We supply drives to builders of packaging and assembly machines, and their vertical axes need a motor that holds its load when power fails. Please design a brushless servo motor with a holding brake and an encoder.

1. Volume: 10,000 a year.
2. Output: 1.5 kW at 5000 rpm from a three-phase drive of up to 460 V. The drive's table for this size fixes 3.05 N m continuous at standstill with 4.5 A crest, and 7.91 N m peak with 14 A crest.
3. Rotor inertia, brake included: at most 1.1 kg cm².
4. Mounting to IEC 72-1: four 7 mm holes on a 100 mm circle, pilot 80 j6. Plain shaft end 16 j6 x 40 with an M5 thread in its end.
5. Side load of 400 N at the middle of the shaft end, for 15,000 hours at full speed.
6. Brake: holds 4 N m without power, with at most 0.75 degree of play at the shaft. It is released by 24 V and at most 0.6 A.
7. Feedback: 2000 lines, index and three commutation signals, on a 5 V supply, plus a contact that opens when the winding is too hot.
8. Two M23 connectors, power and feedback. Each cable exit turns by hand from facing the shaft, by way of the outside, to facing away from it.
9. Space: at most 225 mm behind the mounting face and 95 mm above the shaft's axis in every connector position. Motors stand side by side at 100 mm pitch with the connectors turned fore or aft.
10. Mass: at most 5.2 kg.
11. IP50 in a 40 °C hall. Some customers will add a 17 x 47 x 7 shaft seal later, without machining.
12. We build small electrical machines. Our lathes have no tool for grooving an end face, and hold an 80 mm diameter to a band of 0.021 mm.

---

## What the ratings ask for

Full speed is 524 rad/s, so 1.5 kW means 2.86 N m; the 3.05 N m at standstill gives the most copper loss, while full speed adds iron loss at 333 Hz. Heating has to be worked out for both. The side load acts 36.5 mm ahead of the front bearing's centre, with the bearings 131.5 mm apart. The front bearing carries 400 x 168 / 131.5 = 511 N and the rear one 111 N.

The 100 mm pitch and the mounting bolts limit the diameter. I choose a flange 89.4 mm square and a 75 mm stator. From front to back come bearing, rotor, brake, bearing and encoder, with both connectors above the encoder.

## Main choices

| Choice | Taken | Alternative | Why it loses |
|---|---|---|---|
| Rotor shape | 38.6 bore, 51 stack | 45 bore, 37.5 stack for the same torque | Magnets and cores grow from 0.57 to about 0.84 kg cm²; the total is about 1.2, over the limit |
| Stator | 12 separate teeth, wound from outside | One-piece ring | The wire must enter through a 1.6 mm slot mouth, yet copper has to fill about 60 % of the coil space |
| Front bearing | 6203 | 6003, same bore | (6.37 / 0.511)³ million turns is about 6,500 h |
| Brake | Disc gripped on two faces | One face | 0.28 x 378 N x 0.021 m = 2.2 N m |
| Encoder | Own bearings, flexible tether | Disc straight on the motor shaft | The lines are 0.047 mm apart at 15 mm radius; 0.03 mm of run-out is over half of that |

## Torque from a 75 mm stator

Each tooth carries 285 turns of 0.335 mm wire. A turn averages 0.139 m, so a coil has 7.7 ohm, and four in parallel give 1.9 ohm a phase. At 4.5 A crest the cold copper loss is 3 x 3.18² x 1.9 = 58 W.

I estimate 0.98 N m per ampere rms when hot, with 3.1 N m at 4.5 A and 8.4 N m at 14 A crest; all three must be tested. At 5000 rpm that constant gives 0.98 x 524 / 3 = 171 V a phase, or 296 V between lines, below the 460 V supply; the drop in the winding's resistance and inductance comes on top and has yet to be worked out.

Eight poles of 3 mm neodymium run with a 0.5 mm gap over their aramid band. Twelve teeth and eight poles cog every 15 degrees, so the magnets stand in two rows 7.5 degrees apart. Both rows use the same core, one turned over.

The stator is shrunk into the aluminium housing by at least 0.10 mm. Aluminium outgrows steel by about 11.5 millionths per degree, so the grip lasts 0.10 / (75 x 11.5e-6) = 116 K above room temperature, to about 135 °C. Two ears of the lead carrier key it, and epoxy fills the coil ends.

Two thermal switches in series sit over neighbouring slots, one between phases W and U, the other between V and W. One alone would feel two phases, and at standstill the third can carry twice the current of each of these, so four times the heat. The switches open at 140 °C, so slot film and separators are PEN, usually rated for 155 °C; ordinary PET is usually rated for 130 °C. PEN film is seldom sold over 0.25 mm, so each 0.5 mm separator is two layers.

## A shaft loaded from the side

The greatest bending moment is 400 x 36.5 = 14.6 N m, at the front bearing. On 17 mm that is 30 MPa. Even a fourfold notch effect, at the circlip groove or the bearing's shoulder, makes it about 120 MPa, low for quenched and tempered 42CrMo4, which endures some 400 MPa in bending. The front bearing locates the shaft, with each of its rings held between a shoulder and a circlip. The rear 6201 slides against a 50 N wave washer, so heat can lengthen the shaft freely.

## Holding without power

Six springs of 14 N/mm, compressed by 4.5 mm, give 378 N. The plate's face grips at 23 mm mean radius and the armature's at 21 mm. At a poor friction of 0.28 the torque is 0.28 x 378 x 0.044 = 4.7 N m.

Three spacers set a 0.2 mm air gap, with no adjustment. Spacers and disc are held to ±0.02 and the armature to ±0.01, so the gap stays between 0.15 and 0.25 mm. The coil takes 24 V / 48 ohm = 0.5 A; its pull, estimated at over 500 N when hot, is to be tested.

Play is 0.1 mm at the spline's 14 mm radius and 0.05 mm at the spacers' 32 mm: 25 + 5 = 30 arcminutes.

## Feedback beside a hot brake

A closed wall keeps brake dust out of the encoder room. A glass disc turns in two 6801 bearings through a slotted read head. The tether follows run-out but resists rotation, and its slots trim the commutation by 5 degrees each way. Two dogs on the encoder hub fit flats on the shaft, so the disc is clocked to the poles.

## Leads past the brake, and turning elbows

Two channels under the housing's flat top take the phase leads and the thermal switches' leads past the brake in stiff sleeves. Spare loops in the encoder room let the elbows turn. The elbows stand 35 mm apart and swing outward; their backs reach 15 mm, so they clear each other by 5 mm.

## Materials and processes at 10,000 a year

| Pieces | Material | Process and what it asks |
|---|---|---|
| Housing | 6063-T6 | Extruded, sawn, bored; one section carries ribs and channels |
| Flange, rear casting | A356 | Gravity die cast, since their corners are thick; draft, 1 mm stock, seats turned |
| Cover | 5052-H32 | Blanked and pressed |
| Laminations | M400-50A | Stamped from varnished strip, bonded; seams laser welded |
| Tooth insulators; lead carrier | PA6-GF30; PBT-GF30 | Moulded, with draft |
| Slot liners, separators | PEN film, a polyester | Die cut; liners folded hot |
| Phase and star rings | Copper | Stamped, tinned |
| Shaft | 42CrMo4 | Turned, milled, ground between centres |
| Rotor cores, brake hub | Sintered steel | Pressed with ribs, splines and keyways |
| Brake body, spacers | 11SMnPb30 | Turned; the coil groove is milled, as the lathes can't groove a face |
| Armature, brake plate | DC01 | Blanked, ground flat |
| Friction disc | Phenolic compound | Pressed, turned, broached |
| Encoder base | A380 | Pressure die cast, bored |
| Encoder hub, balance rings | Brass C360 | Turned |
| Encoder cap; tether | 304; spring steel 301 | Drawn; stamped |
| Cover gasket; labels | Foam; PET | Die cut |
| Brake springs | Spring steel | Coiled |
| Encoder board | FR4 | Etched, parts soldered on |

Magnets, main and encoder bearings, connectors, read head, code disc, keys, circlips, seals and thermal switches are bought.

## Building from the rear

1. Stack, insulate and wind twelve teeth; close and weld the ring; add carrier, switches and rings.
2. Shrink on the housing, fit flange and sleeves, and pot.
3. Build the rotor and balance it by drilling the brass rings. Add the brake, then the rear bearing, which is larger than the brake's bore, then the rear casting.
4. Guide this group into the stator, threading the leads through while the casting is still 40 mm away.
5. Fit front bearing, circlips, encoder and connectors; crimp the leads and close the cover.

The cover gives access to encoder, plug and earth screw. Connector inserts come out forward with their leads. The potted stator can't be repaired.

## Check against the brief

| Need | Verdict |
|---|---|
| 1. 10,000 a year | To be tested: 12.24 million laminations and 120,000 wound teeth need a capacity plan |
| 2. Power and torque | To be tested, with heating at standstill and at full speed |
| 3. Inertia 1.1 kg cm² | Met: magnets 0.31, cores 0.26, shaft 0.16, brake 0.13, rest 0.09; total 0.95 |
| 4. IEC 72-1 | Shaft end 16 j6 x 40 with M5, and four 7 mm holes on 100 mm, met. Pilot met by sorting: the lathe leaves 79.991 to 80.012, which is 0.002 mm too low at the lower limit. Every pilot is gauged and those under 79.993 are rejected, so 79.993 to 80.012 remains, which is j6; with sizes spread evenly that costs 0.002 / 0.021, about 10 % of the flanges |
| 5. 400 N, 15,000 h | Fatigue life met: (9.56 / 0.511)³ million turns is about 21,800 h; grease life in the hot motor to be tested |
| 6. Brake | 4.7 N m (4 asked) and 0.5 A (0.6 allowed) met by calculation; play is 0.5 degree (0.75 allowed) at drawn sizes, to be tested on parts, as is release |
| 7. Feedback and hot contact | Feedback met: 2000 lines, index, three commutation tracks, 5 V read head. Contact to be tested: two switches in series open at 140 °C, one over W and U, the other over V and W, so all three phases are covered |
| 8. Connectors | Met: two M23, 180 degrees each |
| 9. Space | Met: 204 mm behind the face with elbows turned back (limit 225), 85.7 mm above the axis (limit 95), 89.4 mm wide (pitch 100) |
| 10. Mass 5.2 kg | Met: 4.6 kg |
| 11. IP50, hall, later seal | Seal seat met: a 47 mm bore, 7 mm deep, round a 17 mm shaft; IP50 and 40 °C to be tested |
| 12. Lathe limits | Face grooves met, as none is turned; pilot met, at the price of the rejected flanges. Spigots open: at 74 and 75 mm they are drawn to a band of 0.020 mm, under the lathe's 0.021, so their lower limits must drop by 0.001 mm |

Weak spots I accept: play in the two spigots can set the rotor about 0.03 mm off centre. The brake gap depends on part tolerances alone. Threading and crimping the leads is slow handwork, which the capacity plan must include.

design.py (build123d, millimetres) builds the pieces and their assembly, and ends with product, the parts list, where each made piece names the folder of its shop programs. Its other words: bodies: what moves as one, the first standing still; joins: how the copies of a body hold; joints: a tree, each at 0 in the pose drawn; after: joints that move first; holds_by: the pair that keeps a setting, or hand, or load; stops: copies that meet at the end of a range; springs: their two ends; cables: drawn only; order: each copy with the way it comes from, and how far; show: about six seconds of the product at work; stands: false if it is held, hung or bolted down; mounted: what a wall, door or bench holds; carries: the load of its use; yearly: how many are made in a year; spec: the ratings, loads, sizes and flows of such a product; drives: what moves each axis; tools: tool points with their payload; tolerances: datums, sizes and fits that matter, by piece. Part 1 of 3:

FILE: design.py
"""Brushless servo motor, 1.5 kW at 5000 rpm, with holding brake, optical encoder and two swivelling M23 connectors.

Pieces on the shaft's axis are built with Z along it, toward the shaft end, and Y toward the connectors.
Stations (names that end in _Z) are measured from the flange's mounting face.
"""
import functools
import math

from build123d import *


# General
STOCK, FINE_STOCK = 1, 0.4  # machining stock on gravity and on pressure die castings
LEAD_IN = 0.5
EDGE_BREAK = 0.3  # round the machined outer faces of flange and rear casting, and at the mounting holes
GLUE_PLAY = 0.03
PITCH = {2: 0.4, 3: 0.5, 4: 0.7, 5: 0.8}
CLEAR = {2: 2.2, 3: 3.4, 4: 4.5}

# Flange, IEC 72-1 FF100
FLANGE_W, FLANGE_T, FLANGE_R, FLANGE_DRAFT = 89.4, 10, 8, 1.5
AXIS_H = FLANGE_W / 2
PILOT_D, PILOT_H = 80, 2.7
BOLT_CIRCLE, BOLT_HOLE, BOLT_SEAT = 100, 7, (12, 0.5)  # the seats of the bolt heads are spot-faced: diameter, depth
NOTCH_DEPTH, NOTCH_R, NOTCH_MOUTH, NOTCH_DRAFT = 6.3, 4, (14.5, 29), 3
RECESS_R, RECESS_DEPTH, FLANGE_RIB = (27, 36.5), 6, 2.5
SEAL_D, SEAL_W, NOSE_H = 47, 7, 1.5  # seat of the optional 17 x 47 x 7 shaft seal
FLANGE_HUB_D, FLANGE_HUB_HOLE, FLANGE_HUB_Z = 47, 34, -24.5
SPIGOT_H, SPIGOT_WALL, SPIGOT_PLAY = 3, 3.5, 0.05

# Housing
HOUSING_L, HOUSING_HALF, HOUSING_R = 134, 43, 42.5
TOP_H, TOP_HALF = 44.2, 25.5
RIB_IN, RIB_OUT = 19.3, 27.2
GROOVE = [(43, 9.5), (42.2, 12.3), (38.5, 15.6), (43, RIB_IN)]  # out from the axis, across the side
SCREW_OUT, SCREW_ACROSS, HOUSING_TAP = 39, 23, 10
STATOR_BORE, FRONT_BORE, RELIEF = 75, 74, (0.3, 2.5)  # the relief at the stator's shoulder: depth, width
CHANNEL_X, CHANNEL_W, CHANNEL_TOP, CHANNEL_R = 15, 9, 40.3, 3  # two lead channels under the flat top
SLEEVE_D, SLEEVE_BORE, SLEEVE_Z, SLEEVE_L = 5.5, 4.5, -105, 49  # a sleeve in the corner of each channel takes the leads past the brake
SLEEVE_X, SLEEVE_Y = CHANNEL_X + CHANNEL_W / 2 - CHANNEL_R, CHANNEL_TOP - CHANNEL_R
JOINT_Z = -FLANGE_T - HOUSING_L
FRONT_SCREWS = [(-SCREW_ACROSS, SCREW_OUT), (-SCREW_OUT, -SCREW_ACROSS), (SCREW_ACROSS, -SCREW_OUT), (SCREW_OUT, SCREW_ACROSS)]
REAR_SCREWS = [(side * x, y) for x, y in ((SCREW_OUT, SCREW_ACROSS), (SCREW_ACROSS, -SCREW_OUT)) for side in (-1, 1)]
LABEL, LABEL_T, LABEL_R, LABEL_Z = (35, 19), 0.1, 3, -126
RATING_LABEL, RATING_LABEL_Z = (60, 18), -80

# Rear casting. An outline is: round, block half width, top, pad out, pad top, pad bottom, foot half width, foot out
REAR_L, LUG_T, LUG_DRAFT, SEAT_H = 36, 4, 2.3, 44.7
LUG_OUTLINE = (HOUSING_R, 34.5, 46.5, HOUSING_HALF, RIB_OUT, RIB_OUT, RIB_OUT, HOUSING_HALF)
TOWER_FRONT = (40.5, 33.8, 46.3, 42.7, 16.5, 27, 18.5, 42.8)
TOWER_REAR = (39.6, 33.2, 45.7, 40.6, 14.5, 26.5, 17.5, 42.3)
FLUTE_Y, FLUTE_FLOOR = 13, (41.3, 40.7)  # the housing's grooves end in the lug plate, and run out along the sides as flutes
CAVITY, CAVITY_DRAFT, FLOOR = (34.5, 23.5, 36.5), 1, 3.5  # round, half width and top of the encoder room
BOSS_D, BOSS_L, BOSS_HOLE = 38, 13, 25
SLEEVE_HOLE, SLEEVE_MOUTH, SLEEVE_HOLE_L, SLEEVE_BOSS = 5.6, 6.4, 15, (10, 9)  # the sleeves fill their holes, so brake dust stays out of the encoder room
POST_R, POST_D, POST_L, POST_RISE, EARTH_ANGLE, EARTH_LEAD_ANGLE = 28, 7.4, 16, 1, 150, 72
WIRE_HOLE_X, WIRE_HOLE_D, BUSH_L, BUSH_WALL, BUSH_PLAY = 15.5, 14, 4.5, 0.6, 0.1
CORD, CORD_GROOVE_W, CORD_GROOVE_DEPTH = 1.5, 2.1, 1.15  # O-ring of the joint, squeezed 23 %
GASKET_T, GASKET_W, GASKET_RECESS, GASKET_PLAY = 2, 3, 1.4, 0.1  # sponge under the cover, squeezed 30 %
REAR_Z = JOINT_Z - REAR_L

# Cover
COVER_T, DISH_R, DISH_H, DISH_BEND = 1.5, (33, 25), 6, 4
COVER_OUTLINE = (39.2, 32.9, 42.5, 40.2, 14.2, 26.4, 17.2, 41.9)
COVER_SCREWS = [(side * x, y) for x, y in ((29, 34), (35.5, -22.5)) for side in (-1, 1)]
COVER_TAP = 7.5

# Connectors, M23 x 1, angled and rotatable
SWIVEL_Z, SWIVEL_Y, SWIVEL_RANGE = -163.5, 17.5, 180
BASE_W, BASE_T, BASE_H, BASE_HOLES, BASE_TAP = 28, 3.2, 12.3, 22.6, 6  # blind holes, since they lie outside the O-ring
NECK_D, NECK_BORE = 25.6, 16
SWIVEL_D, SWIVEL_PLAY, SWIVEL_FLOOR, STOP_ARC = 20.5, 0.08, 4, 20
SNAP_Z, SNAP_WIRE, FRICTION_Z, FRICTION_RING, FRICTION_GROOVE = 6, 1, 9.5, (18, 1.5), 2
ELBOW_AXIS, ELBOW_D, ELBOW_BACK, ELBOW_BACK_R, ELBOW_FRONT, ELBOW_BORE = 26.5, 26.4, 15, 13.5, 21.5, 21
ROOF = [(10.8, 6.6), (6.5, 14.5)]  # eave and ridge; the round body leaves a ledge along the eave
ROOF_PITS, ROOF_PIT_DEPTH = [(-9.5, 5.5, 7), (17.5, 2.5, 4)], 0.6  # place, length, width
SEAM_ANGLE, SEAM_DROP, SEAM_W = 39, 2.2, 0.3
GRIP_X, GRIP_L, GRIP_FLATS = 11.5, 7.5, 25.4
BARREL_D, BARREL_L, BARREL_BORE, BARREL_NOSE, BARREL_SLEEVE, BARREL_FLAT, BARREL_FLAT_ANGLE = 23, 19, 19.6, 21.8, 5, 22, -18
INSERT_X, INSERT_L, INSERT_STOP, INSERT_KEY, PIN_X, PIN_L = 19, 10, 18.4, (1.5, 0.5), 14, 24
O_RING, O_RING_GROOVE = (20, 1.5), (9.8, 11.9, 1.15)
POWER_PINS = [(6 * math.sin(math.radians(a)), 6 * math.cos(math.radians(a))) for a in (-30, 30, 90, -90)]  # U, V, W, earth
AUXILIARY_PINS = [(6.5 * math.sin(math.radians(a)), 6.5 * math.cos(math.radians(a))) for a in (135, 165, 195, 225)] + [(0, 0)]
FEEDBACK_PINS = [(r * math.sin(2 * math.pi * (k / n - 0.5 + 0.5 / n)), r * math.cos(2 * math.pi * (k / n - 0.5 + 0.5 / n))) for r, n in ((7, 11), (3.5, 6)) for k in range(n)]

# Stator: twelve wound teeth
TEETH, LAMINATIONS, LAMINATION_T = 12, 102, 0.5
TOOTH_ANGLE, STACK_L = 360 / TEETH, LAMINATIONS * LAMINATION_T
STACK_Z = -33
STACK_REAR_Z, STACK_MID_Z = STACK_Z - STACK_L, STACK_Z - STACK_L / 2
SHRINK_FIT, AIR_BORE = 0.1, 38.6  # the least grip, with the bore at the top of its band: it lasts to a housing of 135 C, some 15 more than when the protector opens
YOKE_X, TOOTH_W, SHOE_X, SHOE_W, SHOE_TIP_X, SLOT_R = 32.5, 5.6, 21.2, 8.4, 19.8, 0.5
LOCK_AT, LOCK_R, WELD_V, PEG_X, PEG_D, PEG_L, PEG_PLAY = 35.6, 0.7, 0.5, 34.7, 2, 2.4, 0.15
LINER_T, LINER_OUT, LINER_LIP, SHOE_ANGLE = 0.25, 2.5, 2.5, 45  # a liner stands 2.5 out of each end of the stack
FLAP_W, FLAP_OUT, FLAP_PLAY, EAR_W = 12.7, 7, 0.03, 11.7  # its flap parts the two phases of a slot, as far as the end turns
LINER_L, FLAP_L = STACK_L + 2 * LINER_OUT, STACK_L + 2 * FLAP_OUT
PLINTH_H, SADDLE_H, SADDLE_R = LINER_OUT + 0.1, LINER_OUT + 1.1, 0.9
CHEEK_H, CHEEK_T, CHEEK_W, FOOT_X = (7, 9.5), 1.2, (9.6, 16), 36  # inner and outer cheek
COIL_X, COIL_BUILD = (21.5, 32.2), 2.4
TAIL_X, TAIL_Y, TAIL_D = 27.3, 3, 1.4
CARRIER_Z, CARRIER_T, CARRIER_H, CARRIER_R, CARRIER_PLAY = STACK_REAR_Z - CHEEK_H[1], 1.2, 7.5, (20, 36.9), 0.15
RING_R, RING_T, SEPARATOR_T, SEPARATOR_LAP, TAB_W = (23, 24.8), 0.8, 0.5, 1.6, 3.2
SEPARATOR_R = (RING_R[0] - SEPARATOR_LAP, RING_R[1] + SEPARATOR_LAP)
RING_Z = [CARRIER_Z - CARRIER_T - RING_T - k * (RING_T + SEPARATOR_T) for k in range(4)]  # U, V, W, star
SEPARATOR_Z = [z + RING_T + layer * SEPARATOR_T / 2 for z in RING_Z[1:] for layer in (1, 0)]  # two layers of film part each ring from the next
LEAD_TOOTH, LEAD_R, LEAD_D, SIGNAL_D, WIRE_D = 3, 32, 1.9, 1, 0.7  # the leads are soldered to long tabs over three teeth in a row, 17 apart
SWITCH_R, SWITCH_ANGLES, SWITCH_D, SWITCH_H = 32.2, (75, 45), 7, 3.8  # over the slots between W and U and between V and W, so that the two feel all three phases
POCKET_PLAY, POCKET_WALL, POCKET_GAP = 0.2, 1, 4
SWITCH_Z = CARRIER_Z - CARRIER_T - SWITCH_H
POTTING_Z, POTTING_TAIL_Z = CARRIER_Z - CARRIER_H, SLEEVE_Z - 4

# Rotor: eight poles in two rows
POLES, MAGNET_L, MAGNET_T, MAGNET_ARC, BAND_T = 8, 25.4, 3, 40, 0.3
SKEW = 180 / math.lcm(TEETH, POLES)  # the rows stand half a cogging period apart
CORE_D, CORE_BORE, CORE_L, CORE_RIB = 31, 20, 2 * MAGNET_L, (1.25, 0.6)
CORE_Z = STACK_Z - CORE_L
PRESS_FIT, BEARING_FIT = 0.025, 0.01
BALANCE_D, BALANCE_T, BALANCE_BORE = 32, 3, CORE_BORE + PRESS_FIT - 0.04  # tighter, since brass grows with heat
# DIN 6885 A: width, length, depth in shaft, depth in hub. Both keys fill their ways and stand opposite, for balance
CORE_KEY, HUB_KEY, KEY_PLAY = (4, 50, 2.5, 1.6), (5, 12, 3, 2.1), 0.04
SINTER_EDGE = (0.5, 0.2, 0.8)  # a pressed lead-in: depth, flat, run

# Bearings: bore, outside, width, inner ring's outside
FRONT_BEARING, REAR_BEARING, ENCODER_BEARING = (17, 40, 12, 24.4), (12, 32, 10, 18.4), (12, 21, 5, 14.9)
FRONT_BEARING_Z, REAR_BEARING_Z = -22.5, -153
SEAT_FIT, FLOAT_PLAY = 0.015, 0.02  # the front seat is N7, drawn at its mean grip, for a bearing with C3 clearance; the rear one H7
CREEP_RING, CREEP_GROOVE, CREEP_Z = (32, 1.5), (34.6, 2.1), -147  # an O-ring, squeezed 13 %, keeps the sliding ring from creeping
CIRCLIP_Z = FRONT_BEARING_Z + FRONT_BEARING[2]
SHAFT_CLIP, BORE_CLIP = (16.2, 1.1, 1), (42.5, 1.85, 1.75)  # DIN 471 and 472: groove, its width, ring; the play lies under the bearing, so each ring bears on its outer flank
WAVE_WASHER = (31.6, 26.4, 0.4, 1.6)

# Brake: spring applied, 24 V
BRAKE_D, BRAKE_L, BRAKE_BORE, BRAKE_SEAT, BRAKE_PLAY = 71, 26, 24, 1.5, 0.06
BRAKE_Z = JOINT_Z + BRAKE_SEAT
COIL_GROOVE, BRAKE_BACK = (20.5, 29), 7
BRAKE_SCREW_R, BRAKE_SCREW_ANGLE, BRAKE_LEAD, BRAKE_LEAD_HOLE = 24.5, 90, (-12, 22.5), 4
BRAKE_BUSH_L = BRAKE_BACK + BRAKE_SEAT + FLOOR  # the leads' bush runs on through the casting, and clocks the brake as a dowel does
SPRINGS, SPRING_R, SPRING_D, SPRING_WIRE, SPRING_L, SPRING_POCKET = 6, 16.25, 6, 1.1, 15, 6.5
SPRING_FREE, SPRING_COILS = 19.5, 9  # 380 N in all; the hot coil pulls over 500 N at 21.6 V
SPACER_R, SPACER_D, SPACER_BORE, SPACER_EDGE, SPACER_ANGLE, SPACER_TAP, SPACER_PLAY = 32, 6, 3.2, 0.2, 30, 9, 0.05
AIR_GAP, ARMATURE_T, NOTCH_STOCK, DISC_T, PLATE_T = 0.2, 4, 0.25, 5, 3
PLATE_D, PLATE_BORE, DISC_D = 70, 36, 56
ARMATURE_Z = BRAKE_Z + BRAKE_L + AIR_GAP
DISC_Z = ARMATURE_Z + ARMATURE_T
PLATE_Z = DISC_Z + DISC_T
SPACER_L = AIR_GAP + ARMATURE_T + DISC_T
HUB_Z, HUB_L, HUB_BORE = -111.5, 12, 17
SPLINES, SPLINE_ROOT, SPLINE_TIP, SPLINE_W, SPLINE_PLAY = 12, 26, 30, 3.4, 0.05
SPLINE_LEAD_IN = 0.8

# Encoder: 2000 lines
ENCODER_TURN, TETHER_Z, TETHER_T = -20, JOINT_Z - POST_L, 0.3
ENCODER_Z = TETHER_Z - TETHER_T
ENCODER_D, ENCODER_PAD, ENCODER_PLATE, ENCODER_BOSS, ENCODER_BOSS_L, ENCODER_HOLE = 45, 0.7, 4, 25, 11.2, 18.5
PILLAR_R, PILLAR_D, PILLAR_L, SMALL_TAP = 19.2, 4.4, 16.7, 5.5
TETHER_SCREW_R, TETHER_EYE, TETHER_PAD, TETHER_SLOT = 16.5, 5.2, (7.2, 12.4), 8.4
TETHER_HALF, TETHER_LOW, TETHER_WINDOW, LINK_W, LINK_END = 23, 28, 20.3, 1.2, (17, 18)  # where the links to the encoder and to the posts end
BOARD_Z, BOARD_D, BOARD_T, BOARD_HOLE = ENCODER_Z - PILLAR_L, 44, 1.6, 8
CODE_DISC_Z, CODE_DISC = -174, (33, 10, 1)
HUB_END_Z, HUB_SOCKET, HUB_FLANGE = -174.5, 11, 18
DOG_L, DOG_GAP, DOG_PLAY = 2, 9, 0.05  # two dogs on the hub straddle two flats on the shaft
HEAD_W, HEAD_R, HEAD_H = 13, (13.4, 20.5), 7.5
SOCKET_WAYS, SOCKET_PITCH, SOCKET_Y, SOCKET, PLUG_OUT = 11, 1.25, 11.7, (15.5, 5.5, 3.4), 2.3
CAP_T, CAP_L, CAP_BEND, CAP_HOLE, CAP_PLAY, CAP_COLLAR, CAP_GLUE = 0.5, 22, 2, 8, 0.25, 1.2, 0.1
CAP_NOTCH_W, CAP_NOTCH_Y, CAP_NOTCH_DEPTH = 17, 14, 6
CAP_Z = ENCODER_Z - ENCODER_PAD - CAP_COLLAR - CAP_GLUE
PLUG_Z = BOARD_Z - BOARD_T - SOCKET[2] / 2

# Shaft: IEC 72-1 end 16 j6 x 40 with an M5 centre hole
SHAFT_D, SHAFT_L, SHAFT_TAP, SHAFT_MARK_Z = 16, 40, 12.5, 5
SHAFT_EDGE = (0.8, 0.4)  # chamfers of the end and of the shoulders
STUB_D, STUB_Z, SHAFT_END_Z, STUB_TAP = 8, -156, -166, 9
SHAFT_STEPS = [  # diameter, the station where it ends
    (SHAFT_D, 0),
    (FRONT_BEARING[0] + BEARING_FIT, FRONT_BEARING_Z),
    (23, STACK_Z + BALANCE_T),
    (CORE_BORE + PRESS_FIT, CORE_Z - BALANCE_T - 1),
    (19.6, HUB_Z + HUB_L),
    (HUB_BORE + PRESS_FIT, HUB_Z - 3),
    (16, REAR_BEARING_Z + REAR_BEARING[2]),
    (REAR_BEARING[0] + BEARING_FIT, STUB_Z),
    (STUB_D - 0.03, SHAFT_END_Z),
]
CORE_KEY_Z, HUB_KEY_Z = CORE_Z + CORE_L / 2, HUB_Z + HUB_L / 2 - 1

# Sizes that are held close: diameters as (under, over) on the size as drawn, thicknesses plus or minus
SHAFT_BAND = (-0.003, 0.008)  # j6, IEC 72-1
PILOT_BAND = (-0.009, 0.012)  # j6, IEC 72-1, with its lower limit 0.002 under, since the lathe holds no closer; every pilot is gauged, and those under -0.007 are rejected
BORE_BAND, SPIGOT_BAND = (-0.03, 0), (0, 0.02)  # the housing's bores grip the stator and centre the two spigots
FRONT_SEAT_BAND, REAR_SEAT_BAND = (-0.018, 0.007), (-0.02, 0.005)  # 40 N7 and 32 H7
BALANCE_BAND = (-0.02, 0)  # the rings stay tight on a hot rotor
SPACER_BAND, DISC_BAND, ARMATURE_BAND = 0.02, 0.02, 0.01  # together they set the brake's air gap


def polar(radius, angle):
    return radius * math.cos(math.radians(angle)), radius * math.sin(math.radians(angle))


def spaced(radius, count, start=0):
    return [polar(radius, start + k * 360 / count) for k in range(count)]


def lean(depth, angle):
    return depth * math.tan(math.radians(angle))


BOLTS = spaced(BOLT_CIRCLE / 2, 4, 45)
BRAKE_SCREWS = spaced(BRAKE_SCREW_R, 3, BRAKE_SCREW_ANGLE)
SPACERS = spaced(SPACER_R, 3, SPACER_ANGLE)
SPRING_SEATS = spaced(SPRING_R, SPRINGS)
SLEEVES = [(side * SLEEVE_X, SLEEVE_Y) for side in (-1, 1)]
SWITCHES = [polar(SWITCH_R, angle) for angle in SWITCH_ANGLES]
TETHER_POSTS = spaced(POST_R, 2)
EARTH_POST = polar(POST_R, EARTH_ANGLE)
PILLARS = spaced(PILLAR_R, 4, 45)
TETHER_BOSSES = spaced(TETHER_SCREW_R, 2, 90 - ENCODER_TURN)
BASE_SCREWS = [(a * BASE_HOLES / 2, b * BASE_HOLES / 2) for a in (-1, 1) for b in (-1, 1)]
SEAT_SCREWS = [(side * SWIVEL_Y + a, SWIVEL_Z - JOINT_Z + b) for side in (-1, 1) for a, b in BASE_SCREWS]
WIRE_HOLES = [(side * WIRE_HOLE_X, SWIVEL_Z - JOINT_Z) for side in (-1, 1)]


def outline(points, plane=Plane.XY):
    """A closed outline; a third number rounds that corner."""
    with BuildSketch(plane) as sketch:
        Polygon(*[p[:2] for p in points], align=None)
        for p in points:
            if len(p) == 3:
                fillet(sketch.vertices().sort_by_distance(p[:2])[0], p[2])
    return sketch.sketch


def profile(points):
    """Half a section as (radius, z), to revolve about Z."""
    return outline(points, Plane.XZ)


def annulus(outer, inner, z=0):
    with BuildSketch(Plane.XY.offset(z)) as sketch:
        Circle(outer)
        Circle(inner, mode=Mode.SUBTRACT)
    return sketch.sketch


def bush(outer, inner, length, edge):
    """Section of a ring on z = 0 with all four edges chamfered."""
    return profile([(inner + edge, 0), (outer - edge, 0), (outer, edge), (outer, length - edge), (outer - edge, length), (inner + edge, length), (inner, length - edge), (inner, edge)])


def drill_depth(size, depth):
    return depth + 2 * PITCH[size]


def tapped_hole(size, depth):
    """A blind tapped hole down from z = 0, with its core hole and the drill's point."""
    core, deep = (size - PITCH[size]) / 2, drill_depth(size, depth)
    with BuildPart() as hole:
        revolve(profile([(0, 0), (size / 2, 0), (size / 2, -depth), (core, -depth), (core, -deep), (0, -deep - lean(core, 20))]), Axis.Z)
    return hole.part


def edge_break(rim):
    """What a chamfer takes off round a face with that outline; the face lies on z = 0, the metal below it."""
    deep = 2 * EDGE_BREAK
    with BuildPart() as waste:
        with BuildSketch(Plane.XY.offset(-deep)):
            offset(rim, EDGE_BREAK, kind=Kind.INTERSECTION)
        root = waste.pending_faces[:]
        extrude(root, deep)
        extrude(root, deep, taper=45, mode=Mode.SUBTRACT)
    return waste.part


def upward(points, z):
    return [Location((x, y, z), (180, 0, 0)) for x, y in points]


def downward(points, z):
    return [Location((x, y, z)) for x, y in points]


# ---------------------------------------------------------------- flange, housing, rear casting, cover

def flange_notch():
    """The floor of a notch for the head of a housing screw."""
    return outline([(-NOTCH_MOUTH[1], AXIS_H + 1), (-SCREW_ACROSS - NOTCH_R - 0.3, SCREW_OUT - NOTCH_R, NOTCH_R - 0.5),
                    (-SCREW_ACROSS + NOTCH_R - 1, SCREW_OUT - NOTCH_R, NOTCH_R), (-NOTCH_MOUTH[0], AXIS_H + 1)])


def flange_casting():
    back, front, tip = -FLANGE_T - STOCK, STOCK, PILOT_H + STOCK
    pilot, spigot, hub = PILOT_D / 2 + STOCK, FRONT_BORE / 2 + STOCK, FLANGE_HUB_D / 2
    seal, seat, hole = SEAL_D / 2 - STOCK, FRONT_BEARING[1] / 2 - STOCK, FLANGE_HUB_HOLE / 2
    seal_floor, seat_floor, spigot_end = NOSE_H - SEAL_W + STOCK, FRONT_BEARING_Z + STOCK, back - SPIGOT_H
    with BuildPart() as flange:
        with BuildSketch(Plane.XY.offset(back)):
            RectangleRounded(FLANGE_W, FLANGE_W, FLANGE_R)
        extrude(amount=front - back, taper=FLANGE_DRAFT)
        revolve(profile([(0, tip), (pilot - 0.15, tip), (pilot, front, 1.5), (pilot + 2, front), (pilot + 2, back), (spigot, back, 1.5), (spigot - 0.15, spigot_end), (spigot - SPIGOT_WALL, spigot_end),
                         (spigot - SPIGOT_WALL - 0.3, back, 1.5), (hub + 0.5, back, 1.5), (hub, FLANGE_HUB_Z, 1), (0, FLANGE_HUB_Z)]), Axis.Z)
        inner, outer = RECESS_R
        revolve(profile([(0, tip), (outer + 0.55, tip), (outer, -RECESS_DEPTH, 1.5), (inner, -RECESS_DEPTH, 1.5), (inner - 0.5, NOSE_H), (seal, NOSE_H), (seal - 0.5, seal_floor, 1.5),
                         (seat, seal_floor), (seat - 0.7, seat_floor), (hole + 0.3, seat_floor), (hole, FLANGE_HUB_Z), (0, FLANGE_HUB_Z)]), Axis.Z, mode=Mode.SUBTRACT)
        with BuildSketch(Plane.XY.offset(-RECESS_DEPTH)):  # ribs between hub and pilot
            with PolarLocations((inner + outer) / 2, 8):
                Rectangle(outer - inner + 3, FLANGE_RIB + 0.6)
        extrude(amount=RECESS_DEPTH - 1, taper=4)
        with BuildSketch(Plane.XY.offset(-NOTCH_DEPTH)):
            with PolarLocations(0, 4):
                add(flange_notch())
        extrude(amount=NOTCH_DEPTH + tip, taper=-NOTCH_DRAFT, mode=Mode.SUBTRACT)
    return flange.part


def flange_bore():
    """Seal seat and bearing seat, from the nose inward."""
    seal, seat, floor = SEAL_D / 2, (FRONT_BEARING[1] - SEAT_FIT) / 2, NOSE_H - SEAL_W
    return [(seal + LEAD_IN, NOSE_H), (seal, NOSE_H - LEAD_IN), (seal, floor), (seat + LEAD_IN, floor), (seat, floor - LEAD_IN), (seat, FRONT_BEARING_Z), (FLANGE_HUB_HOLE / 2, FRONT_BEARING_Z)]


def flange_pilot():
    return [(RECESS_R[1], PILOT_H), (PILOT_D / 2 - 0.3, PILOT_H), (PILOT_D / 2, PILOT_H - 0.3), (PILOT_D / 2, 0)]


def flange_spigot():
    radius, end = (FRONT_BORE - SPIGOT_PLAY) / 2, -FLANGE_T - SPIGOT_H
    return [(radius - SPIGOT_WALL, end), (radius - LEAD_IN, end), (radius, end + LEAD_IN), (radius, -FLANGE_T)]


def flange_rim(z):
    """The outline of the drafted casting, where a face is turned at z."""
    draft = lean(FLANGE_T + STOCK + z, FLANGE_DRAFT)
    with BuildSketch() as rim:
        RectangleRounded(FLANGE_W - 2 * draft, FLANGE_W - 2 * draft, FLANGE_R - draft)
        if z > -NOTCH_DEPTH:
            notch = offset(flange_notch(), lean(NOTCH_DEPTH + z, NOTCH_DRAFT), mode=Mode.PRIVATE)
            with PolarLocations(0, 4):
                add(notch, mode=Mode.SUBTRACT)
    return rim.sketch


@functools.cache
def make_flange():
    with BuildPart() as flange:
        add(flange_casting())
        revolve(profile([*flange_pilot(), (FLANGE_W, 0), (FLANGE_W, FLANGE_T), (RECESS_R[1], FLANGE_T)]), Axis.Z, mode=Mode.SUBTRACT)
        revolve(profile([*flange_spigot(), (FLANGE_W, -FLANGE_T), (FLANGE_W, FLANGE_HUB_Z), (flange_spigot()[0][0], FLANGE_HUB_Z)]), Axis.Z, mode=Mode.SUBTRACT)
        revolve(profile([*flange_bore(), (0, FRONT_BEARING_Z), (0, NOSE_H)]), Axis.Z, mode=Mode.SUBTRACT)
        add(edge_break(flange_rim(0)), mode=Mode.SUBTRACT)
        with Locations(upward([(0, 0)], -FLANGE_T)):
            add(edge_break(flange_rim(-FLANGE_T)), mode=Mode.SUBTRACT)
        with Locations((0, 0, CIRCLIP_Z + BORE_CLIP[2] - BORE_CLIP[1] / 2)):
            Cylinder(BORE_CLIP[0] / 2, BORE_CLIP[1], mode=Mode.SUBTRACT)
        with Locations(upward(BOLTS, -FLANGE_T)):
            CounterBoreHole(BOLT_HOLE / 2, BOLT_SEAT[0] / 2, BOLT_SEAT[1])
        mouths = flange.edges(Select.LAST).filter_by(GeomType.CIRCLE)
        chamfer(mouths.filter_by(lambda edge: edge.radius < BOLT_SEAT[0] / 2 - 1) + mouths.group_by(Axis.Z)[0], EDGE_BREAK)
        with Locations(downward(FRONT_SCREWS, -NOTCH_DEPTH)):
            Hole(CLEAR[4] / 2, FLANGE_T - NOTCH_DEPTH)
    return flange.part


def channels(play=0, z=0):
    with BuildSketch(Plane.XY.offset(z)) as sketch:
        with Locations((-CHANNEL_X, CHANNEL_TOP - play), (CHANNEL_X, CHANNEL_TOP - play)):
            RectangleRounded(CHANNEL_W - 2 * play, CHANNEL_W + 2 * CHANNEL_R, CHANNEL_R - play, align=(Align.CENTER, Align.MAX))
    return sketch.sketch


def housing_section(bore):
    """The extruded section: three ribbed sides, a flat top, and corners recessed for the mounting bolts."""
    with BuildSketch() as section:
        Circle(HOUSING_R)
        Rectangle(2 * HOUSING_HALF, 2 * RIB_OUT)
        add(outline([(-RIB_OUT, -HOUSING_HALF), (RIB_OUT, -HOUSING_HALF), (RIB_OUT, HOUSING_HALF), (TOP_HALF, TOP_H), (-TOP_HALF, TOP_H), (-RIB_OUT, HOUSING_HALF)]))
        for side in (1, -1):
            with PolarLocations(0, 3, 180, 270):
                add(outline([(out, side * across) for out, across in GROOVE][::-side]), mode=Mode.SUBTRACT)
        roots = section.vertices().filter_by(lambda v: abs(math.hypot(v.X, v.Y) - HOUSING_R) < 0.01 and min(abs(v.X), abs(v.Y)) > RIB_IN)
        fillet([v for v in section.vertices() if v not in roots], 1)
        fillet(section.vertices().filter_by(lambda v: abs(math.hypot(v.X, v.Y) - HOUSING_R) < 0.01 and min(abs(v.X), abs(v.Y)) > RIB_IN), 3)
        Circle(bore / 2, mode=Mode.SUBTRACT)
        add(channels(), mode=Mode.SUBTRACT)
    return section.sketch


def housing_bore():
    """From the rear face to the shoulder that the stator stops on, and on to the front face."""
    wide, narrow, shoulder = STATOR_BORE / 2, FRONT_BORE / 2, STACK_Z - JOINT_Z
    relief = [(wide, shoulder - RELIEF[1]), (wide + RELIEF[0], shoulder - RELIEF[1] / 2), (wide + RELIEF[0], shoulder)]
    return [(wide + LEAD_IN, 0), (wide, LEAD_IN), *relief, (narrow, shoulder), (narrow, HOUSING_L - LEAD_IN), (narrow + LEAD_IN, HOUSING_L)]


def make_housing():
    with BuildPart() as housing:
        extrude(housing_section(FRONT_BORE - 1), HOUSING_L)
        revolve(profile([(0, 0), *housing_bore(), (0, HOUSING_L)]), Axis.Z, mode=Mode.SUBTRACT)
        with Locations(upward(REAR_SCREWS, 0) + downward(FRONT_SCREWS, HOUSING_L)):
            add(tapped_hole(4, HOUSING_TAP), mode=Mode.SUBTRACT)
    return housing.part


def rear_outline(sizes, z=0):
    radius, block, top, pad, pad_top, pad_bottom, foot, foot_out = sizes
    with BuildSketch(Plane.XY.offset(z)) as sketch:
        Circle(radius)
        Rectangle(2 * block, top, align=(Align.CENTER, Align.MIN))
        Rectangle(2 * foot, foot_out, align=(Align.CENTER, Align.MAX))
        with Locations((0, (pad_top - pad_bottom) / 2)):
            Rectangle(2 * pad, pad_top + pad_bottom)
        fillet(sketch.vertices(), 1.2)
    return sketch.sketch


def keyhole(radius, half, top, grow=0, z=0):
    """A round opening with a square head toward the connectors, grown evenly all round."""
    with BuildSketch(Plane.XY.offset(z)) as sketch:
        Circle(radius + grow)
        Rectangle(2 * (half + grow), top + grow, align=(Align.CENTER, Align.MIN))
        fillet(sketch.vertices().group_by(Axis.Y)[-1], 2 + grow)
        fillet(sketch.vertices().group_by(Axis.Y)[0], 5 - grow)
    return sketch.sketch


JOINT_OPENING = (STATOR_BORE / 2 + 0.3, CHANNEL_X + CHANNEL_W / 2 + 0.8, CHANNEL_TOP + 0.8)


def groove_ends():
    """The four side grooves of the housing end in the lug plate."""
    floor, across = GROOVE[2]
    with BuildPart() as ends:
        for side in (-1, 1):
            for y in (-across, across):
                loft([outline([(side * x, y), (side * out, y - half), (side * out, y + half)], Plane.XY.offset(z)) for x, out, half, z in ((floor - 0.5, floor + 8, 6.5, STOCK), (HOUSING_HALF, floor + 7, 2, -LUG_T))])
    return ends.part


def rear_casting():
    face, back, floor = STOCK, -REAR_L - STOCK, -FLOOR
    spigot, pilot, seat = STATOR_BORE / 2 + STOCK, BRAKE_D / 2 - STOCK, REAR_BEARING[1] / 2 - STOCK
    seat_floor, lip = REAR_BEARING_Z - WAVE_WASHER[3] - JOINT_Z + STOCK, SPIGOT_H + STOCK
    with BuildPart() as casting:
        extrude(rear_outline(LUG_OUTLINE, face), -LUG_T - face, taper=LUG_DRAFT)
        loft([rear_outline(TOWER_FRONT, -LUG_T), rear_outline(TOWER_REAR, back)], ruled=True)
        for side in (-1, 1):
            for y in (-FLUTE_Y, FLUTE_Y):
                loft([outline([(side * x, y), (side * (x + 2), y - 3.4), (side * (x + 2), y + 3.4)], Plane.XY.offset(z)) for x, z in zip(FLUTE_FLOOR, (face, back))], mode=Mode.SUBTRACT)
        add(groove_ends(), mode=Mode.SUBTRACT)
        with BuildPart(mode=Mode.SUBTRACT) as room:
            loft([keyhole(*CAVITY, -CAVITY_DRAFT, floor), keyhole(*CAVITY, 0, back)], ruled=True)
            fillet(room.edges().group_by(Axis.Z)[-1], 0.8)
        revolve(profile([(0, BRAKE_SEAT + STOCK), (pilot - 0.1, BRAKE_SEAT + STOCK), (pilot + 0.1, lip), (spigot - 0.2, lip), (spigot, face), (BOSS_D / 2 + 3, floor),
                         (BOSS_D / 2 + 0.55, floor, 1.5), (BOSS_D / 2, -BOSS_L, 1), (0, -BOSS_L)]), Axis.Z)
        with BuildSketch(Plane.XY.offset(floor)):  # ribs on the bearing boss
            with PolarLocations((BOSS_D / 2 + CAVITY[0]) / 2, 3, 180, 270):
                Rectangle(CAVITY[0] - BOSS_D / 2 + 2, 3.2)
        extrude(amount=-BOSS_L / 2, taper=4)
        with BuildSketch(Plane.XY.offset(POST_RISE - POST_L)):  # posts for the tether and the earth lead
            for angle in (0, 180, EARTH_ANGLE):
                with PolarLocations(POST_R + 2.5, 1, angle):
                    SlotCenterToCenter(5, POST_D + 0.6)
        extrude(amount=POST_L - POST_RISE - FLOOR, taper=-3)
        with Locations(downward([*TETHER_POSTS, EARTH_POST], POST_RISE - POST_L)):  # their seats stand clear of all that is left as cast
            Cone(POST_D / 2 - 0.1, POST_D / 2 + 0.1, POST_RISE + STOCK, align=(Align.CENTER, Align.CENTER, Align.MAX))
        with Locations(downward(SLEEVES, floor)):
            Cone(SLEEVE_BOSS[0] / 2, SLEEVE_BOSS[0] / 2 + 0.4, SLEEVE_BOSS[1] - FLOOR, align=(Align.CENTER, Align.CENTER, Align.MAX))
        revolve(profile([(0, lip), (seat, lip), (seat - 0.6, seat_floor), (BOSS_HOLE / 2 + 0.3, seat_floor), (BOSS_HOLE / 2, -BOSS_L), (0, -BOSS_L)]), Axis.Z, mode=Mode.SUBTRACT)
    return casting.part


def rear_spigot():
    radius = (STATOR_BORE - SPIGOT_PLAY) / 2
    return [(BRAKE_D / 2, SPIGOT_H), (radius - LEAD_IN, SPIGOT_H), (radius, SPIGOT_H - LEAD_IN), (radius, 0)]


def rear_bore():
    """Pilot and seat of the brake, then the seat in which the rear bearing slides."""
    pilot, seat, floor = BRAKE_D / 2, (REAR_BEARING[1] + FLOAT_PLAY) / 2, REAR_BEARING_Z - WAVE_WASHER[3] - JOINT_Z
    return [(pilot + 0.3, SPIGOT_H), (pilot, SPIGOT_H - 0.3), (pilot, BRAKE_SEAT), (seat + LEAD_IN, BRAKE_SEAT), (seat, BRAKE_SEAT - LEAD_IN), (seat, floor), (BOSS_HOLE / 2, floor)]


JOINT_FACE, COVER_FACE, SEAT_FACE = Plane.XY, Plane((0, 0, -REAR_L), (-1, 0, 0), (0, 0, -1)), Plane((0, SEAT_H, 0), (-1, 0, 0), (0, 1, 0))
TOWER_END = [front + (rear - front) * (REAR_L - LUG_T) / (REAR_L + STOCK - LUG_T) for front, rear in zip(TOWER_FRONT, TOWER_REAR)]


def joint_rim():
    with BuildSketch() as rim:
        offset(rear_outline(LUG_OUTLINE), -lean(STOCK, LUG_DRAFT))
    return rim.sketch


def seat_rim():
    """The connector seat, from the lug plate down the tower to the cover's face."""
    side = [(LUG_OUTLINE[1] - lean(STOCK + depth, LUG_DRAFT), -depth) for depth in (0, LUG_T)] + [(TOWER_FRONT[1], -LUG_T - 1), (TOWER_END[1], -REAR_L)]
    return outline(side[::-1] + [(-x, z) for x, z in side])


def make_rear_casting():
    on_seat = lambda points: [Location((x, SEAT_H, z), (-90, 0, 0)) for x, z in points]
    with BuildPart() as casting:
        add(rear_casting())
        revolve(profile([*rear_spigot(), (FLANGE_W, 0), (FLANGE_W, SPIGOT_H + 2 * STOCK), (BRAKE_D / 2, SPIGOT_H + 2 * STOCK)]), Axis.Z, mode=Mode.SUBTRACT)
        revolve(profile([*rear_bore(), (0, rear_bore()[-1][1]), (0, SPIGOT_H + 2 * STOCK), (rear_bore()[0][0], SPIGOT_H + 2 * STOCK)]), Axis.Z, mode=Mode.SUBTRACT)
        split(bisect_by=Plane.XY.offset(-REAR_L))
        split(bisect_by=Plane.XZ.offset(-SEAT_H))
        for rim, face in ((joint_rim(), JOINT_FACE), (rear_outline(TOWER_END), COVER_FACE), (seat_rim(), SEAT_FACE)):
            with Locations(face):
                add(edge_break(rim), mode=Mode.SUBTRACT)
        with BuildSketch():
            add(keyhole(*JOINT_OPENING, CORD_GROOVE_W))
            add(keyhole(*JOINT_OPENING), mode=Mode.SUBTRACT)
        extrude(amount=-CORD_GROOVE_DEPTH, mode=Mode.SUBTRACT)
        extrude(keyhole(*CAVITY, GASKET_W + GASKET_PLAY, -REAR_L), GASKET_RECESS, mode=Mode.SUBTRACT)
        with Locations(downward([*TETHER_POSTS, EARTH_POST], -POST_L)):
            Cylinder(POST_D / 2 + 0.5, 2 * STOCK, align=(Align.CENTER, Align.CENTER, Align.MAX), mode=Mode.SUBTRACT)
        with Locations((0, 0, CREEP_Z - JOINT_Z)):
            Cylinder(CREEP_GROOVE[0] / 2, CREEP_GROOVE[1], mode=Mode.SUBTRACT)
        for places, z, size, mouth, depth in ((SLEEVES, 0, SLEEVE_HOLE, SLEEVE_MOUTH, SLEEVE_HOLE_L), ([BRAKE_LEAD], BRAKE_SEAT, BRAKE_LEAD_HOLE, BRAKE_LEAD_HOLE + 2 * LEAD_IN, BRAKE_SEAT + FLOOR)):
            with Locations(downward(places, z)):
                CounterSinkHole(size / 2, mouth / 2, depth, 118)
        with Locations(downward(REAR_SCREWS, 0)):
            Hole(CLEAR[4] / 2, LUG_T)
        with Locations(downward(BRAKE_SCREWS, 0)):
            Hole(CLEAR[4] / 2, FLOOR)
        with Locations(upward(COVER_SCREWS, -REAR_L) + upward(TETHER_POSTS, -POST_L)):
            add(tapped_hole(3, COVER_TAP), mode=Mode.SUBTRACT)
        with Locations(upward([EARTH_POST], -POST_L)):
            add(tapped_hole(4, COVER_TAP), mode=Mode.SUBTRACT)
        with Locations(on_seat(SEAT_SCREWS)):
            add(tapped_hole(3, BASE_TAP), mode=Mode.SUBTRACT)
        with Locations(on_seat(WIRE_HOLES)):
            Hole(WIRE_HOLE_D / 2, SEAT_H - CAVITY[2] + 2)
    return casting.part


def dish(inside, reach):
    """One face of the cover as (radius, z, bend), from the axis out; the inside lies on z = 0."""
    root, top = DISH_R
    shift = COVER_T * math.tan(math.atan2(DISH_H, root - top) / 2)
    if inside:
        return [(0, -DISH_H), (top - shift, -DISH_H, DISH_BEND), (root - shift, 0, DISH_BEND + COVER_T), (reach, 0)]
    return [(0, -DISH_H - COVER_T), (top, -DISH_H - COVER_T, DISH_BEND + COVER_T), (root, -COVER_T, DISH_BEND), (reach, -COVER_T)]


def make_cover():
    with BuildPart() as cover:
        revolve(profile(dish(False, FLANGE_W) + dish(True, FLANGE_W)[::-1]), Axis.Z)
        extrude(rear_outline(COVER_OUTLINE), 2 * DISH_H, both=True, mode=Mode.INTERSECT)
        with Locations(COVER_SCREWS):
            Hole(CLEAR[3] / 2)
    return cover.part


def make_joint_seal():
    """A standard O-ring, as it lies in its groove round the spigot and the two lead channels."""
    path = keyhole(*JOINT_OPENING, CORD_GROOVE_W / 2).faces()[0].outer_wire()
    with BuildPart() as ring:
        with BuildSketch(Plane(path @ 0, z_dir=path % 0)):
            Circle(CORD / 2)
        sweep(path=path)
    return ring.part


def make_cover_gasket():
    with BuildPart() as gasket:
        extrude(keyhole(*CAVITY, GASKET_W), GASKET_T)
        extrude(keyhole(*CAVITY), GASKET_T, mode=Mode.SUBTRACT)
    return gasket.part


def make_label(size):
    with BuildPart() as label:
        with BuildSketch():
            RectangleRounded(*size, LABEL_R)
        extrude(amount=LABEL_T)
    return label.part


def make_warning_label():
    return make_label(LABEL)


def make_rating_label():
    return make_label(RATING_LABEL)


# ---------------------------------------------------------------- connectors: Z is the swivel axis, X the barrel's

def make_connector_base():
    neck, swivel, groove = NECK_D / 2, SWIVEL_D / 2, SNAP_WIRE / 2 + 0.03
    with BuildPart() as base:
        with BuildSketch():
            RectangleRounded(BASE_W, BASE_W, 3)
        extrude(amount=BASE_H)
        revolve(profile([(0, 0), (BASE_W * 0.7, 0), (BASE_W * 0.7, BASE_T), (neck + 4, BASE_T), (neck + 3, BASE_T + 3.5, 4), (neck, BASE_H - 2, 1.5), (neck, BASE_H - 0.4), (neck - 0.4, BASE_H), (0, BASE_H)]), Axis.Z, mode=Mode.INTERSECT)
        with Locations(downward(BASE_SCREWS, BASE_H)):
            CounterBoreHole(3.2 / 2, 3.05, BASE_H - BASE_T)
        revolve(profile([(0, 0), (NECK_BORE / 2, 0), (NECK_BORE / 2, SWIVEL_FLOOR), (swivel, SWIVEL_FLOOR), (swivel, SNAP_Z - groove), (swivel + groove, SNAP_Z - groove),
                         (swivel + groove, SNAP_Z + groove), (swivel, SNAP_Z + groove), (swivel, BASE_H - 1), (swivel + LEAD_IN, BASE_H), (0, BASE_H)]), Axis.Z, mode=Mode.SUBTRACT)
        stop_track = [(NECK_BORE / 2 - 1, SWIVEL_FLOOR - 1.7), (swivel, SWIVEL_FLOOR - 1.7), (swivel, SWIVEL_FLOOR), (NECK_BORE / 2 - 1, SWIVEL_FLOOR)]
        revolve(outline(stop_track, Plane.XZ.rotated((0, 0, -STOP_ARC / 2))), Axis.Z, SWIVEL_RANGE + STOP_ARC, mode=Mode.SUBTRACT)
        extrude(annulus(O_RING_GROOVE[1], O_RING_GROOVE[0]), O_RING_GROOVE[2], mode=Mode.SUBTRACT)
    return base.part


ELBOW_FACE = Plane((ELBOW_FRONT, 0, ELBOW_AXIS), x_dir=(0, 1, 0), z_dir=(1, 0, 0))


def elbow_outside(inset=0):
    """A round body with a roof, on a round neck; its rounded back lets a key reach the two screws behind it."""
    (eave, eave_h), (ridge, ridge_h) = [(y - inset, z - inset) for y, z in ROOF]
    with BuildPart() as outside:
        with BuildSketch(ELBOW_FACE):
            Circle(ELBOW_D / 2 - inset)
            with Locations((0, eave_h)):
                Rectangle(ELBOW_D, ELBOW_D, align=(Align.CENTER, Align.MIN), mode=Mode.SUBTRACT)
            add(outline([(eave - 1, 0), (eave, eave_h), (ridge, ridge_h, 1.5), (-ridge, ridge_h, 1.5), (-eave, eave_h), (1 - eave, 0)]))
        extrude(amount=-ELBOW_FRONT - ELBOW_BACK - 1)
        with BuildSketch():
            with Locations((ELBOW_BACK_R - ELBOW_BACK, 0)):
                Circle(ELBOW_BACK_R - inset)
                Rectangle(2 * ELBOW_FRONT, 2 * (ELBOW_BACK_R - inset), align=(Align.MIN, Align.CENTER))
        extrude(amount=2 * ELBOW_AXIS, mode=Mode.INTERSECT)
        neck = NECK_D / 2 - inset
        revolve(profile([(0, BASE_H), (neck - 0.4, BASE_H), (neck, BASE_H + 0.4), (neck, ELBOW_AXIS), (0, ELBOW_AXIS)]), Axis.Z)
    return outside.part


def make_connector_elbow():
    swivel, end = (SWIVEL_D - SWIVEL_PLAY) / 2, SWIVEL_FLOOR + 0.1
    with BuildPart() as elbow:
        add(elbow_outside())
        chamfer(elbow.faces().sort_by(Axis.X)[-1].edges().filter_by(lambda edge: edge.length > 1), 0.4)
        with BuildSketch(Plane.XY.offset(ELBOW_AXIS + ROOF[1][1])):
            for x, length, width in ROOF_PITS:
                with Locations((x, 0)):
                    RectangleRounded(length, width, 0.8)
        extrude(amount=-ROOF_PIT_DEPTH, mode=Mode.SUBTRACT)
        with BuildPart(mode=Mode.SUBTRACT):  # the slanted seam of its two cast halves
            with Locations(Location((0, 0, ELBOW_AXIS - SEAM_DROP), (0, SEAM_ANGLE, 0))):
                Box(2 * ELBOW_D, 2 * ELBOW_D, SEAM_W)
            add(elbow_outside(SEAM_W), mode=Mode.SUBTRACT)
        with Locations([(GRIP_X, side * (GRIP_FLATS / 2 + 1), ELBOW_AXIS) for side in (-1, 1)]):  # flats to grip it by
            Box(GRIP_L, 2, ELBOW_D / 3, mode=Mode.SUBTRACT)
        revolve(profile([(0, end), (swivel - 0.3, end), (swivel, end + 0.3), (swivel, BASE_H), (0, BASE_H)]), Axis.Z)
        extrude(annulus(NECK_D, swivel - SNAP_WIRE, SNAP_Z), SNAP_WIRE / 2 + 0.03, both=True, mode=Mode.SUBTRACT)
        extrude(annulus(NECK_D, FRICTION_RING[0] / 2, FRICTION_Z), FRICTION_GROOVE / 2, both=True, mode=Mode.SUBTRACT)
        stop = [(NECK_BORE / 2, end - 1.6), (swivel - 0.3, end - 1.6), (swivel - 0.3, end), (NECK_BORE / 2, end)]
        revolve(outline(stop, Plane.XZ.rotated((0, 0, 180 - STOP_ARC / 2))), Axis.Z, STOP_ARC)
        Cylinder(NECK_BORE / 2, ELBOW_AXIS, align=(Align.CENTER, Align.CENTER, Align.MIN), mode=Mode.SUBTRACT)
        with BuildSketch(ELBOW_FACE):
            Circle(ELBOW_BORE / 2)
        extrude(amount=-ELBOW_FRONT - NECK_BORE / 2 - 0.5, mode=Mode.SUBTRACT)
    return elbow.part


def make_barrel(thread_from, turns, nose):
    # the M23 x 1 thread for the plug is drawn as shallow rings
    crest, bore = BARREL_D / 2, BARREL_BORE / 2
    thread = [point for k in range(turns) for point in ((crest - 0.12, thread_from + k), (crest, thread_from + k + 0.5))]
    with BuildPart() as barrel:
        revolve(profile([(bore, -BARREL_SLEEVE), (ELBOW_BORE / 2, -BARREL_SLEEVE), (ELBOW_BORE / 2, 0), (crest, 0), (crest, 2.3), (crest - 0.7, 2.3), (crest - 0.7, 3.3), (crest, 3.3), (crest, thread_from - 0.4),
                         *thread, (nose / 2, thread_from + turns + 0.2), (nose / 2, BARREL_L - 0.3), (nose / 2 - 0.3, BARREL_L), (bore + 0.3, BARREL_L), (bore, BARREL_L - 0.3)]), Axis.Z)
        with BuildSketch(Plane.XY.offset(thread_from)):  # flats for quick-lock plugs
            with PolarLocations(BARREL_FLAT / 2 + 1, 2, BARREL_FLAT_ANGLE):
                Rectangle(2, BARREL_D)
        extrude(amount=BARREL_L, mode=Mode.SUBTRACT)
        extrude(annulus(bore + 0.1, INSERT_STOP / 2, -BARREL_SLEEVE), BARREL_SLEEVE + INSERT_X - ELBOW_FRONT)  # shoulder and key for the insert
        with Locations((0, bore, INSERT_X - ELBOW_FRONT)):
            Box(INSERT_KEY[0], 2 * INSERT_KEY[1], INSERT_L - 2, align=(Align.CENTER, Align.CENTER, Align.MIN))
    return barrel.part


def make_power_barrel():
    return make_barrel(4.3, 8, BARREL_NOSE)


def make_feedback_barrel():
    return make_barrel(5.3, 13, BARREL_NOSE)

def make_insert(large, small, shroud):
    with BuildPart() as insert:
        with BuildSketch():
            Circle(BARREL_BORE / 2)
            for size, places in ((3, large), (1.8, small)):
                if places:
                    with Locations(places):
                        Circle(size / 2, mode=Mode.SUBTRACT)
        extrude(amount=INSERT_L)
        extrude(annulus(BARREL_BORE / 2, BARREL_BORE / 2 - 0.7, INSERT_L), shroud)
        with Locations((0, BARREL_BORE / 2 - 1, INSERT_L)):  # key for the plug
            Box(2, 1.4, shroud, align=(Align.CENTER, Align.CENTER, Align.MIN))
        with Locations((0, BARREL_BORE / 2, 0)):  # groove for the barrel's key
            Box(INSERT_KEY[0] + 0.1, 2 * INSERT_KEY[1] + 0.2, INSERT_L - 1.5, align=(Align.CENTER, Align.CENTER, Align.MIN), mode=Mode.SUBTRACT)
    return insert.part


def make_power_insert():
    return make_insert(POWER_PINS, AUXILIARY_PINS, 11)


def make_feedback_insert():
    return make_insert([], FEEDBACK_PINS, 3)


def make_pin(size, crimp):
    body = INSERT_X + INSERT_L - PIN_X
    with BuildPart() as pin:
        revolve(profile([(0, 0), (crimp / 2, 0), (crimp / 2, body), (size / 2, body), (size / 2, PIN_L - size / 2), (size / 5, PIN_L), (0, PIN_L)]), Axis.Z)
    return pin.part


def make_o_ring(size):
    with BuildPart() as ring:
        Torus(sum(size) / 2, size[1] / 2)
    return ring.part


def make_snap_ring():
    with BuildPart() as ring:
        Torus(SWIVEL_D / 2, SNAP_WIRE / 2, major_angle=335)
    return ring.part


# ---------------------------------------------------------------- stator: X runs out along a tooth

def lamination_outline():
    half, outer = TOOTH_ANGLE / 2, (STATOR_BORE + SHRINK_FIT) / 2
    with BuildSketch() as sketch:
        add(outline([(0, 0), polar(2 * outer, -half), polar(2 * outer, half)]))
        add(annulus(outer, AIR_BORE / 2), mode=Mode.INTERSECT)
        for side in (1, -1):
            slot = [(0, SHOE_W / 2), (SHOE_TIP_X, SHOE_W / 2), (SHOE_X, TOOTH_W / 2), (YOKE_X, TOOTH_W / 2, SLOT_R), (YOKE_X, YOKE_X), (0, YOKE_X)]
            add(outline([(p[0], side * p[1], *p[2:]) for p in slot][::side]), mode=Mode.SUBTRACT)
        chamfer(sketch.vertices().filter_by(lambda v: math.hypot(v.X, v.Y) > outer - 0.01), WELD_V)  # each seam's weld lies in this V, under the outside
        with Locations(polar(LOCK_AT, half)):  # rib and groove that locate the segments in a ring
            Circle(LOCK_R)
        with Locations(polar(LOCK_AT, -half)):
            Circle(LOCK_R + 0.02, mode=Mode.SUBTRACT)
    return sketch.sketch


def make_lamination():
    with BuildPart() as lamination:
        extrude(lamination_outline(), LAMINATION_T)
        with Locations((PEG_X, 0)):
            Hole(PEG_D / 2)
    return lamination.part


@functools.cache
def make_tooth_insulator():
    """Its plinth carries on the tooth's outline inside the liners; saddle and cheeks roof the liners' ends."""
    inner, outer, flank, half = COIL_X[0] - 0.1, COIL_X[1] + 0.1, TOOTH_W / 2, TOOTH_W / 2 + LINER_T
    nose, wide = inner - CHEEK_T, CHEEK_W[1] / 2
    side = [(nose, flank + lean(SHOE_X - nose, SHOE_ANGLE)), (SHOE_X, flank), (YOKE_X, flank, SLOT_R), (YOKE_X, wide), (outer + CHEEK_T, wide), (FOOT_X, wide / 2, 1)]
    with BuildPart() as insulator:
        extrude(outline([(x, -y, *r) for x, y, *r in side] + side[::-1]), PLINTH_H)
        saddle = [(-half, PLINTH_H), (half, PLINTH_H), (half, SADDLE_H, SADDLE_R), (-half, SADDLE_H, SADDLE_R)]
        extrude(outline(saddle, Plane.YZ.offset(inner - CHEEK_T / 2)), outer - inner + CHEEK_T, dir=(1, 0, 0))
        for x, width, height in zip((inner - CHEEK_T / 2, outer + CHEEK_T / 2), CHEEK_W, CHEEK_H):  # cheeks that guide the wire
            with BuildSketch(Plane.XY.offset(PLINTH_H)):
                with Locations((x, 0)):
                    RectangleRounded(CHEEK_T, width, 0.4)
            extrude(amount=height - PLINTH_H, taper=0.8)
        with BuildSketch():  # cored out to an even wall
            with Locations(((inner + outer) / 2, 0)):
                RectangleRounded(outer - inner, TOOTH_W - 2 * CHEEK_T, 0.6)
        extrude(amount=SADDLE_H - CHEEK_T, taper=2, mode=Mode.SUBTRACT)
        with Locations((PEG_X, 0, 0)):
            Cylinder((PEG_D - PEG_PLAY) / 2, PEG_L, align=(Align.CENTER, Align.CENTER, Align.MAX))
        chamfer(insulator.edges().sort_by(Axis.Z)[0], 0.3)
    return insulator.part


LINER_LEG = lean(YOKE_X, TOOTH_ANGLE / 2) - FLAP_PLAY / math.cos(math.radians(TOOTH_ANGLE / 2)) - TOOTH_W / 2
LINER_FOLDS = [SHOE_ANGLE, 90, 90 + TOOTH_ANGLE / 2]


def liner_face(depth):
    """Along the liner, from the lip to the end of the flap: depth 0 is the face on the iron, LINER_T the one on the coil."""
    cut = [lean(depth, fold / 2) for fold in LINER_FOLDS]
    knee = Vector(SHOE_X + cut[0], TOOTH_W / 2 + depth)
    heel, toe = Vector(YOKE_X - depth, knee.Y), Vector(YOKE_X - depth, TOOTH_W / 2 + LINER_LEG - cut[2])
    lip, end = knee + polar(LINER_LIP - cut[0], 180 - SHOE_ANGLE), toe + polar(FLAP_W - cut[2], 180 + TOOTH_ANGLE / 2)
    return [(lip.X, lip.Y), *[(p.X, p.Y, SLOT_R - depth) for p in (knee, heel, toe)], (end.X, end.Y)]


def make_slot_liner():
    """It covers the back of the shoe, the tooth's flank and the yoke; its flap is folded back over the wound coil."""
    with BuildPart() as liner:
        extrude(outline(liner_face(0) + liner_face(LINER_T)[::-1]), LINER_L / 2, both=True)
        with Locations(Location((*liner_face(0)[-1], 0), (0, 0, TOOTH_ANGLE / 2))):
            Box(EAR_W, LINER_T, FLAP_L, align=(Align.MIN, Align.MAX, Align.CENTER))
    return liner.part


@functools.cache
def coil_outside():
    """The layers fill half a slot; the wire's two ends, folded, twisted and tinned, stand up to the rings."""
    width, length = TOOTH_W + 2 * LINER_T + 2 * COIL_BUILD, STACK_L + 2 * SADDLE_H + 2 * COIL_BUILD
    with BuildPart() as coil:
        with BuildSketch(Plane.YZ.offset(COIL_X[0])):
            RectangleRounded(width, length, COIL_BUILD + SADDLE_R)
        extrude(amount=COIL_X[1] - COIL_X[0], taper=-TOOTH_ANGLE / 2)
        chamfer(coil.faces().sort_by(Axis.X)[-1].edges(), 0.3)
        with BuildSketch(Plane.XY.offset(-STACK_L / 2 - SADDLE_H - 1)):
            with Locations((TAIL_X, TAIL_Y), (TAIL_X, -TAIL_Y)):
                Circle(TAIL_D / 2)
        extrude(amount=RING_Z[-1] - 0.8 - (STACK_REAR_Z - SADDLE_H - 1))
    return coil.part


def make_coil():
    with BuildPart() as coil:
        add(coil_outside())
        with BuildSketch(Plane.YZ):
            RectangleRounded(TOOTH_W + 2 * LINER_T, STACK_L + 2 * SADDLE_H, SADDLE_R)
        extrude(amount=YOKE_X, mode=Mode.SUBTRACT)
    return coil.part


TAIL_R = math.hypot(TAIL_X, TAIL_Y)


def tail_angle(tooth, side):
    """Where a coil's start (side 1) or end (side -1) stands."""
    return tooth * TOOTH_ANGLE + side * math.degrees(math.atan2(TAIL_Y, TAIL_X))


def tail(tooth, side):
    return polar(TAIL_R, tail_angle(tooth, side))


SWITCH_WAYS = [math.degrees(math.atan2(SLEEVE_Y - SWITCHES[0][1], SLEEVE_X - SWITCHES[0][0])), SWITCH_ANGLES[1] + 90]  # one pocket opens toward the sleeve, the other along the trough


@functools.cache
def make_lead_carrier():
    """A trough for the rings and the leads, with walled pockets for the two thermal switches."""
    (inner, outer), pocket = CARRIER_R, (SWITCH_D + POCKET_PLAY) / 2
    floor, wall, rim = -CARRIER_T, CARRIER_H - CARRIER_T, outer - CARRIER_T
    with BuildPart() as carrier:
        revolve(profile([(inner, 0), (outer, 0), (outer - 0.1, -CARRIER_H), (rim + 0.1, -CARRIER_H), (rim, floor, 0.3),
                         (inner + CARRIER_T, floor, 0.15), (inner + CARRIER_T - 0.1, -CARRIER_H), (inner + 0.1, -CARRIER_H)]), Axis.Z)
        for angle in SWITCH_ANGLES:
            with BuildSketch(Plane.XY.offset(floor)):  # a pocket's wall
                with PolarLocations(SWITCH_R, 1, angle):
                    Circle(pocket + POCKET_WALL)
                    Rectangle(outer - SWITCH_R, 2 * (pocket + POCKET_WALL), align=(Align.MIN, Align.CENTER))
                Circle(rim + 0.5, mode=Mode.INTERSECT)
            extrude(amount=-wall, taper=0.8)
        for place, way in zip(SWITCHES, SWITCH_WAYS):
            with BuildSketch(Plane.XY.offset(floor)):  # a pocket and its way out
                with Locations(Location(place, way)):
                    Circle(pocket)
                    Rectangle(CHANNEL_W, POCKET_GAP, align=(Align.MIN, Align.CENTER))
            extrude(amount=-CARRIER_H, taper=-0.8, mode=Mode.SUBTRACT)
        with BuildSketch(Plane.XY.offset(floor)):  # gaps for the leads, into both channels
            with Locations((-CHANNEL_X, SLEEVE_Y), (CHANNEL_X, SLEEVE_Y)):
                Rectangle(CHANNEL_W - 1, 2 * CHANNEL_W - 1)
        extrude(amount=-CARRIER_H, taper=-0.8, mode=Mode.SUBTRACT)
        extrude(channels(CARRIER_PLAY), floor)  # two ears key the stator in the housing's channels
        with Locations([tail(k, side) for k in range(TEETH) for side in (1, -1)]):
            Hole(TAIL_D / 2 + 0.2)
    return carrier.part
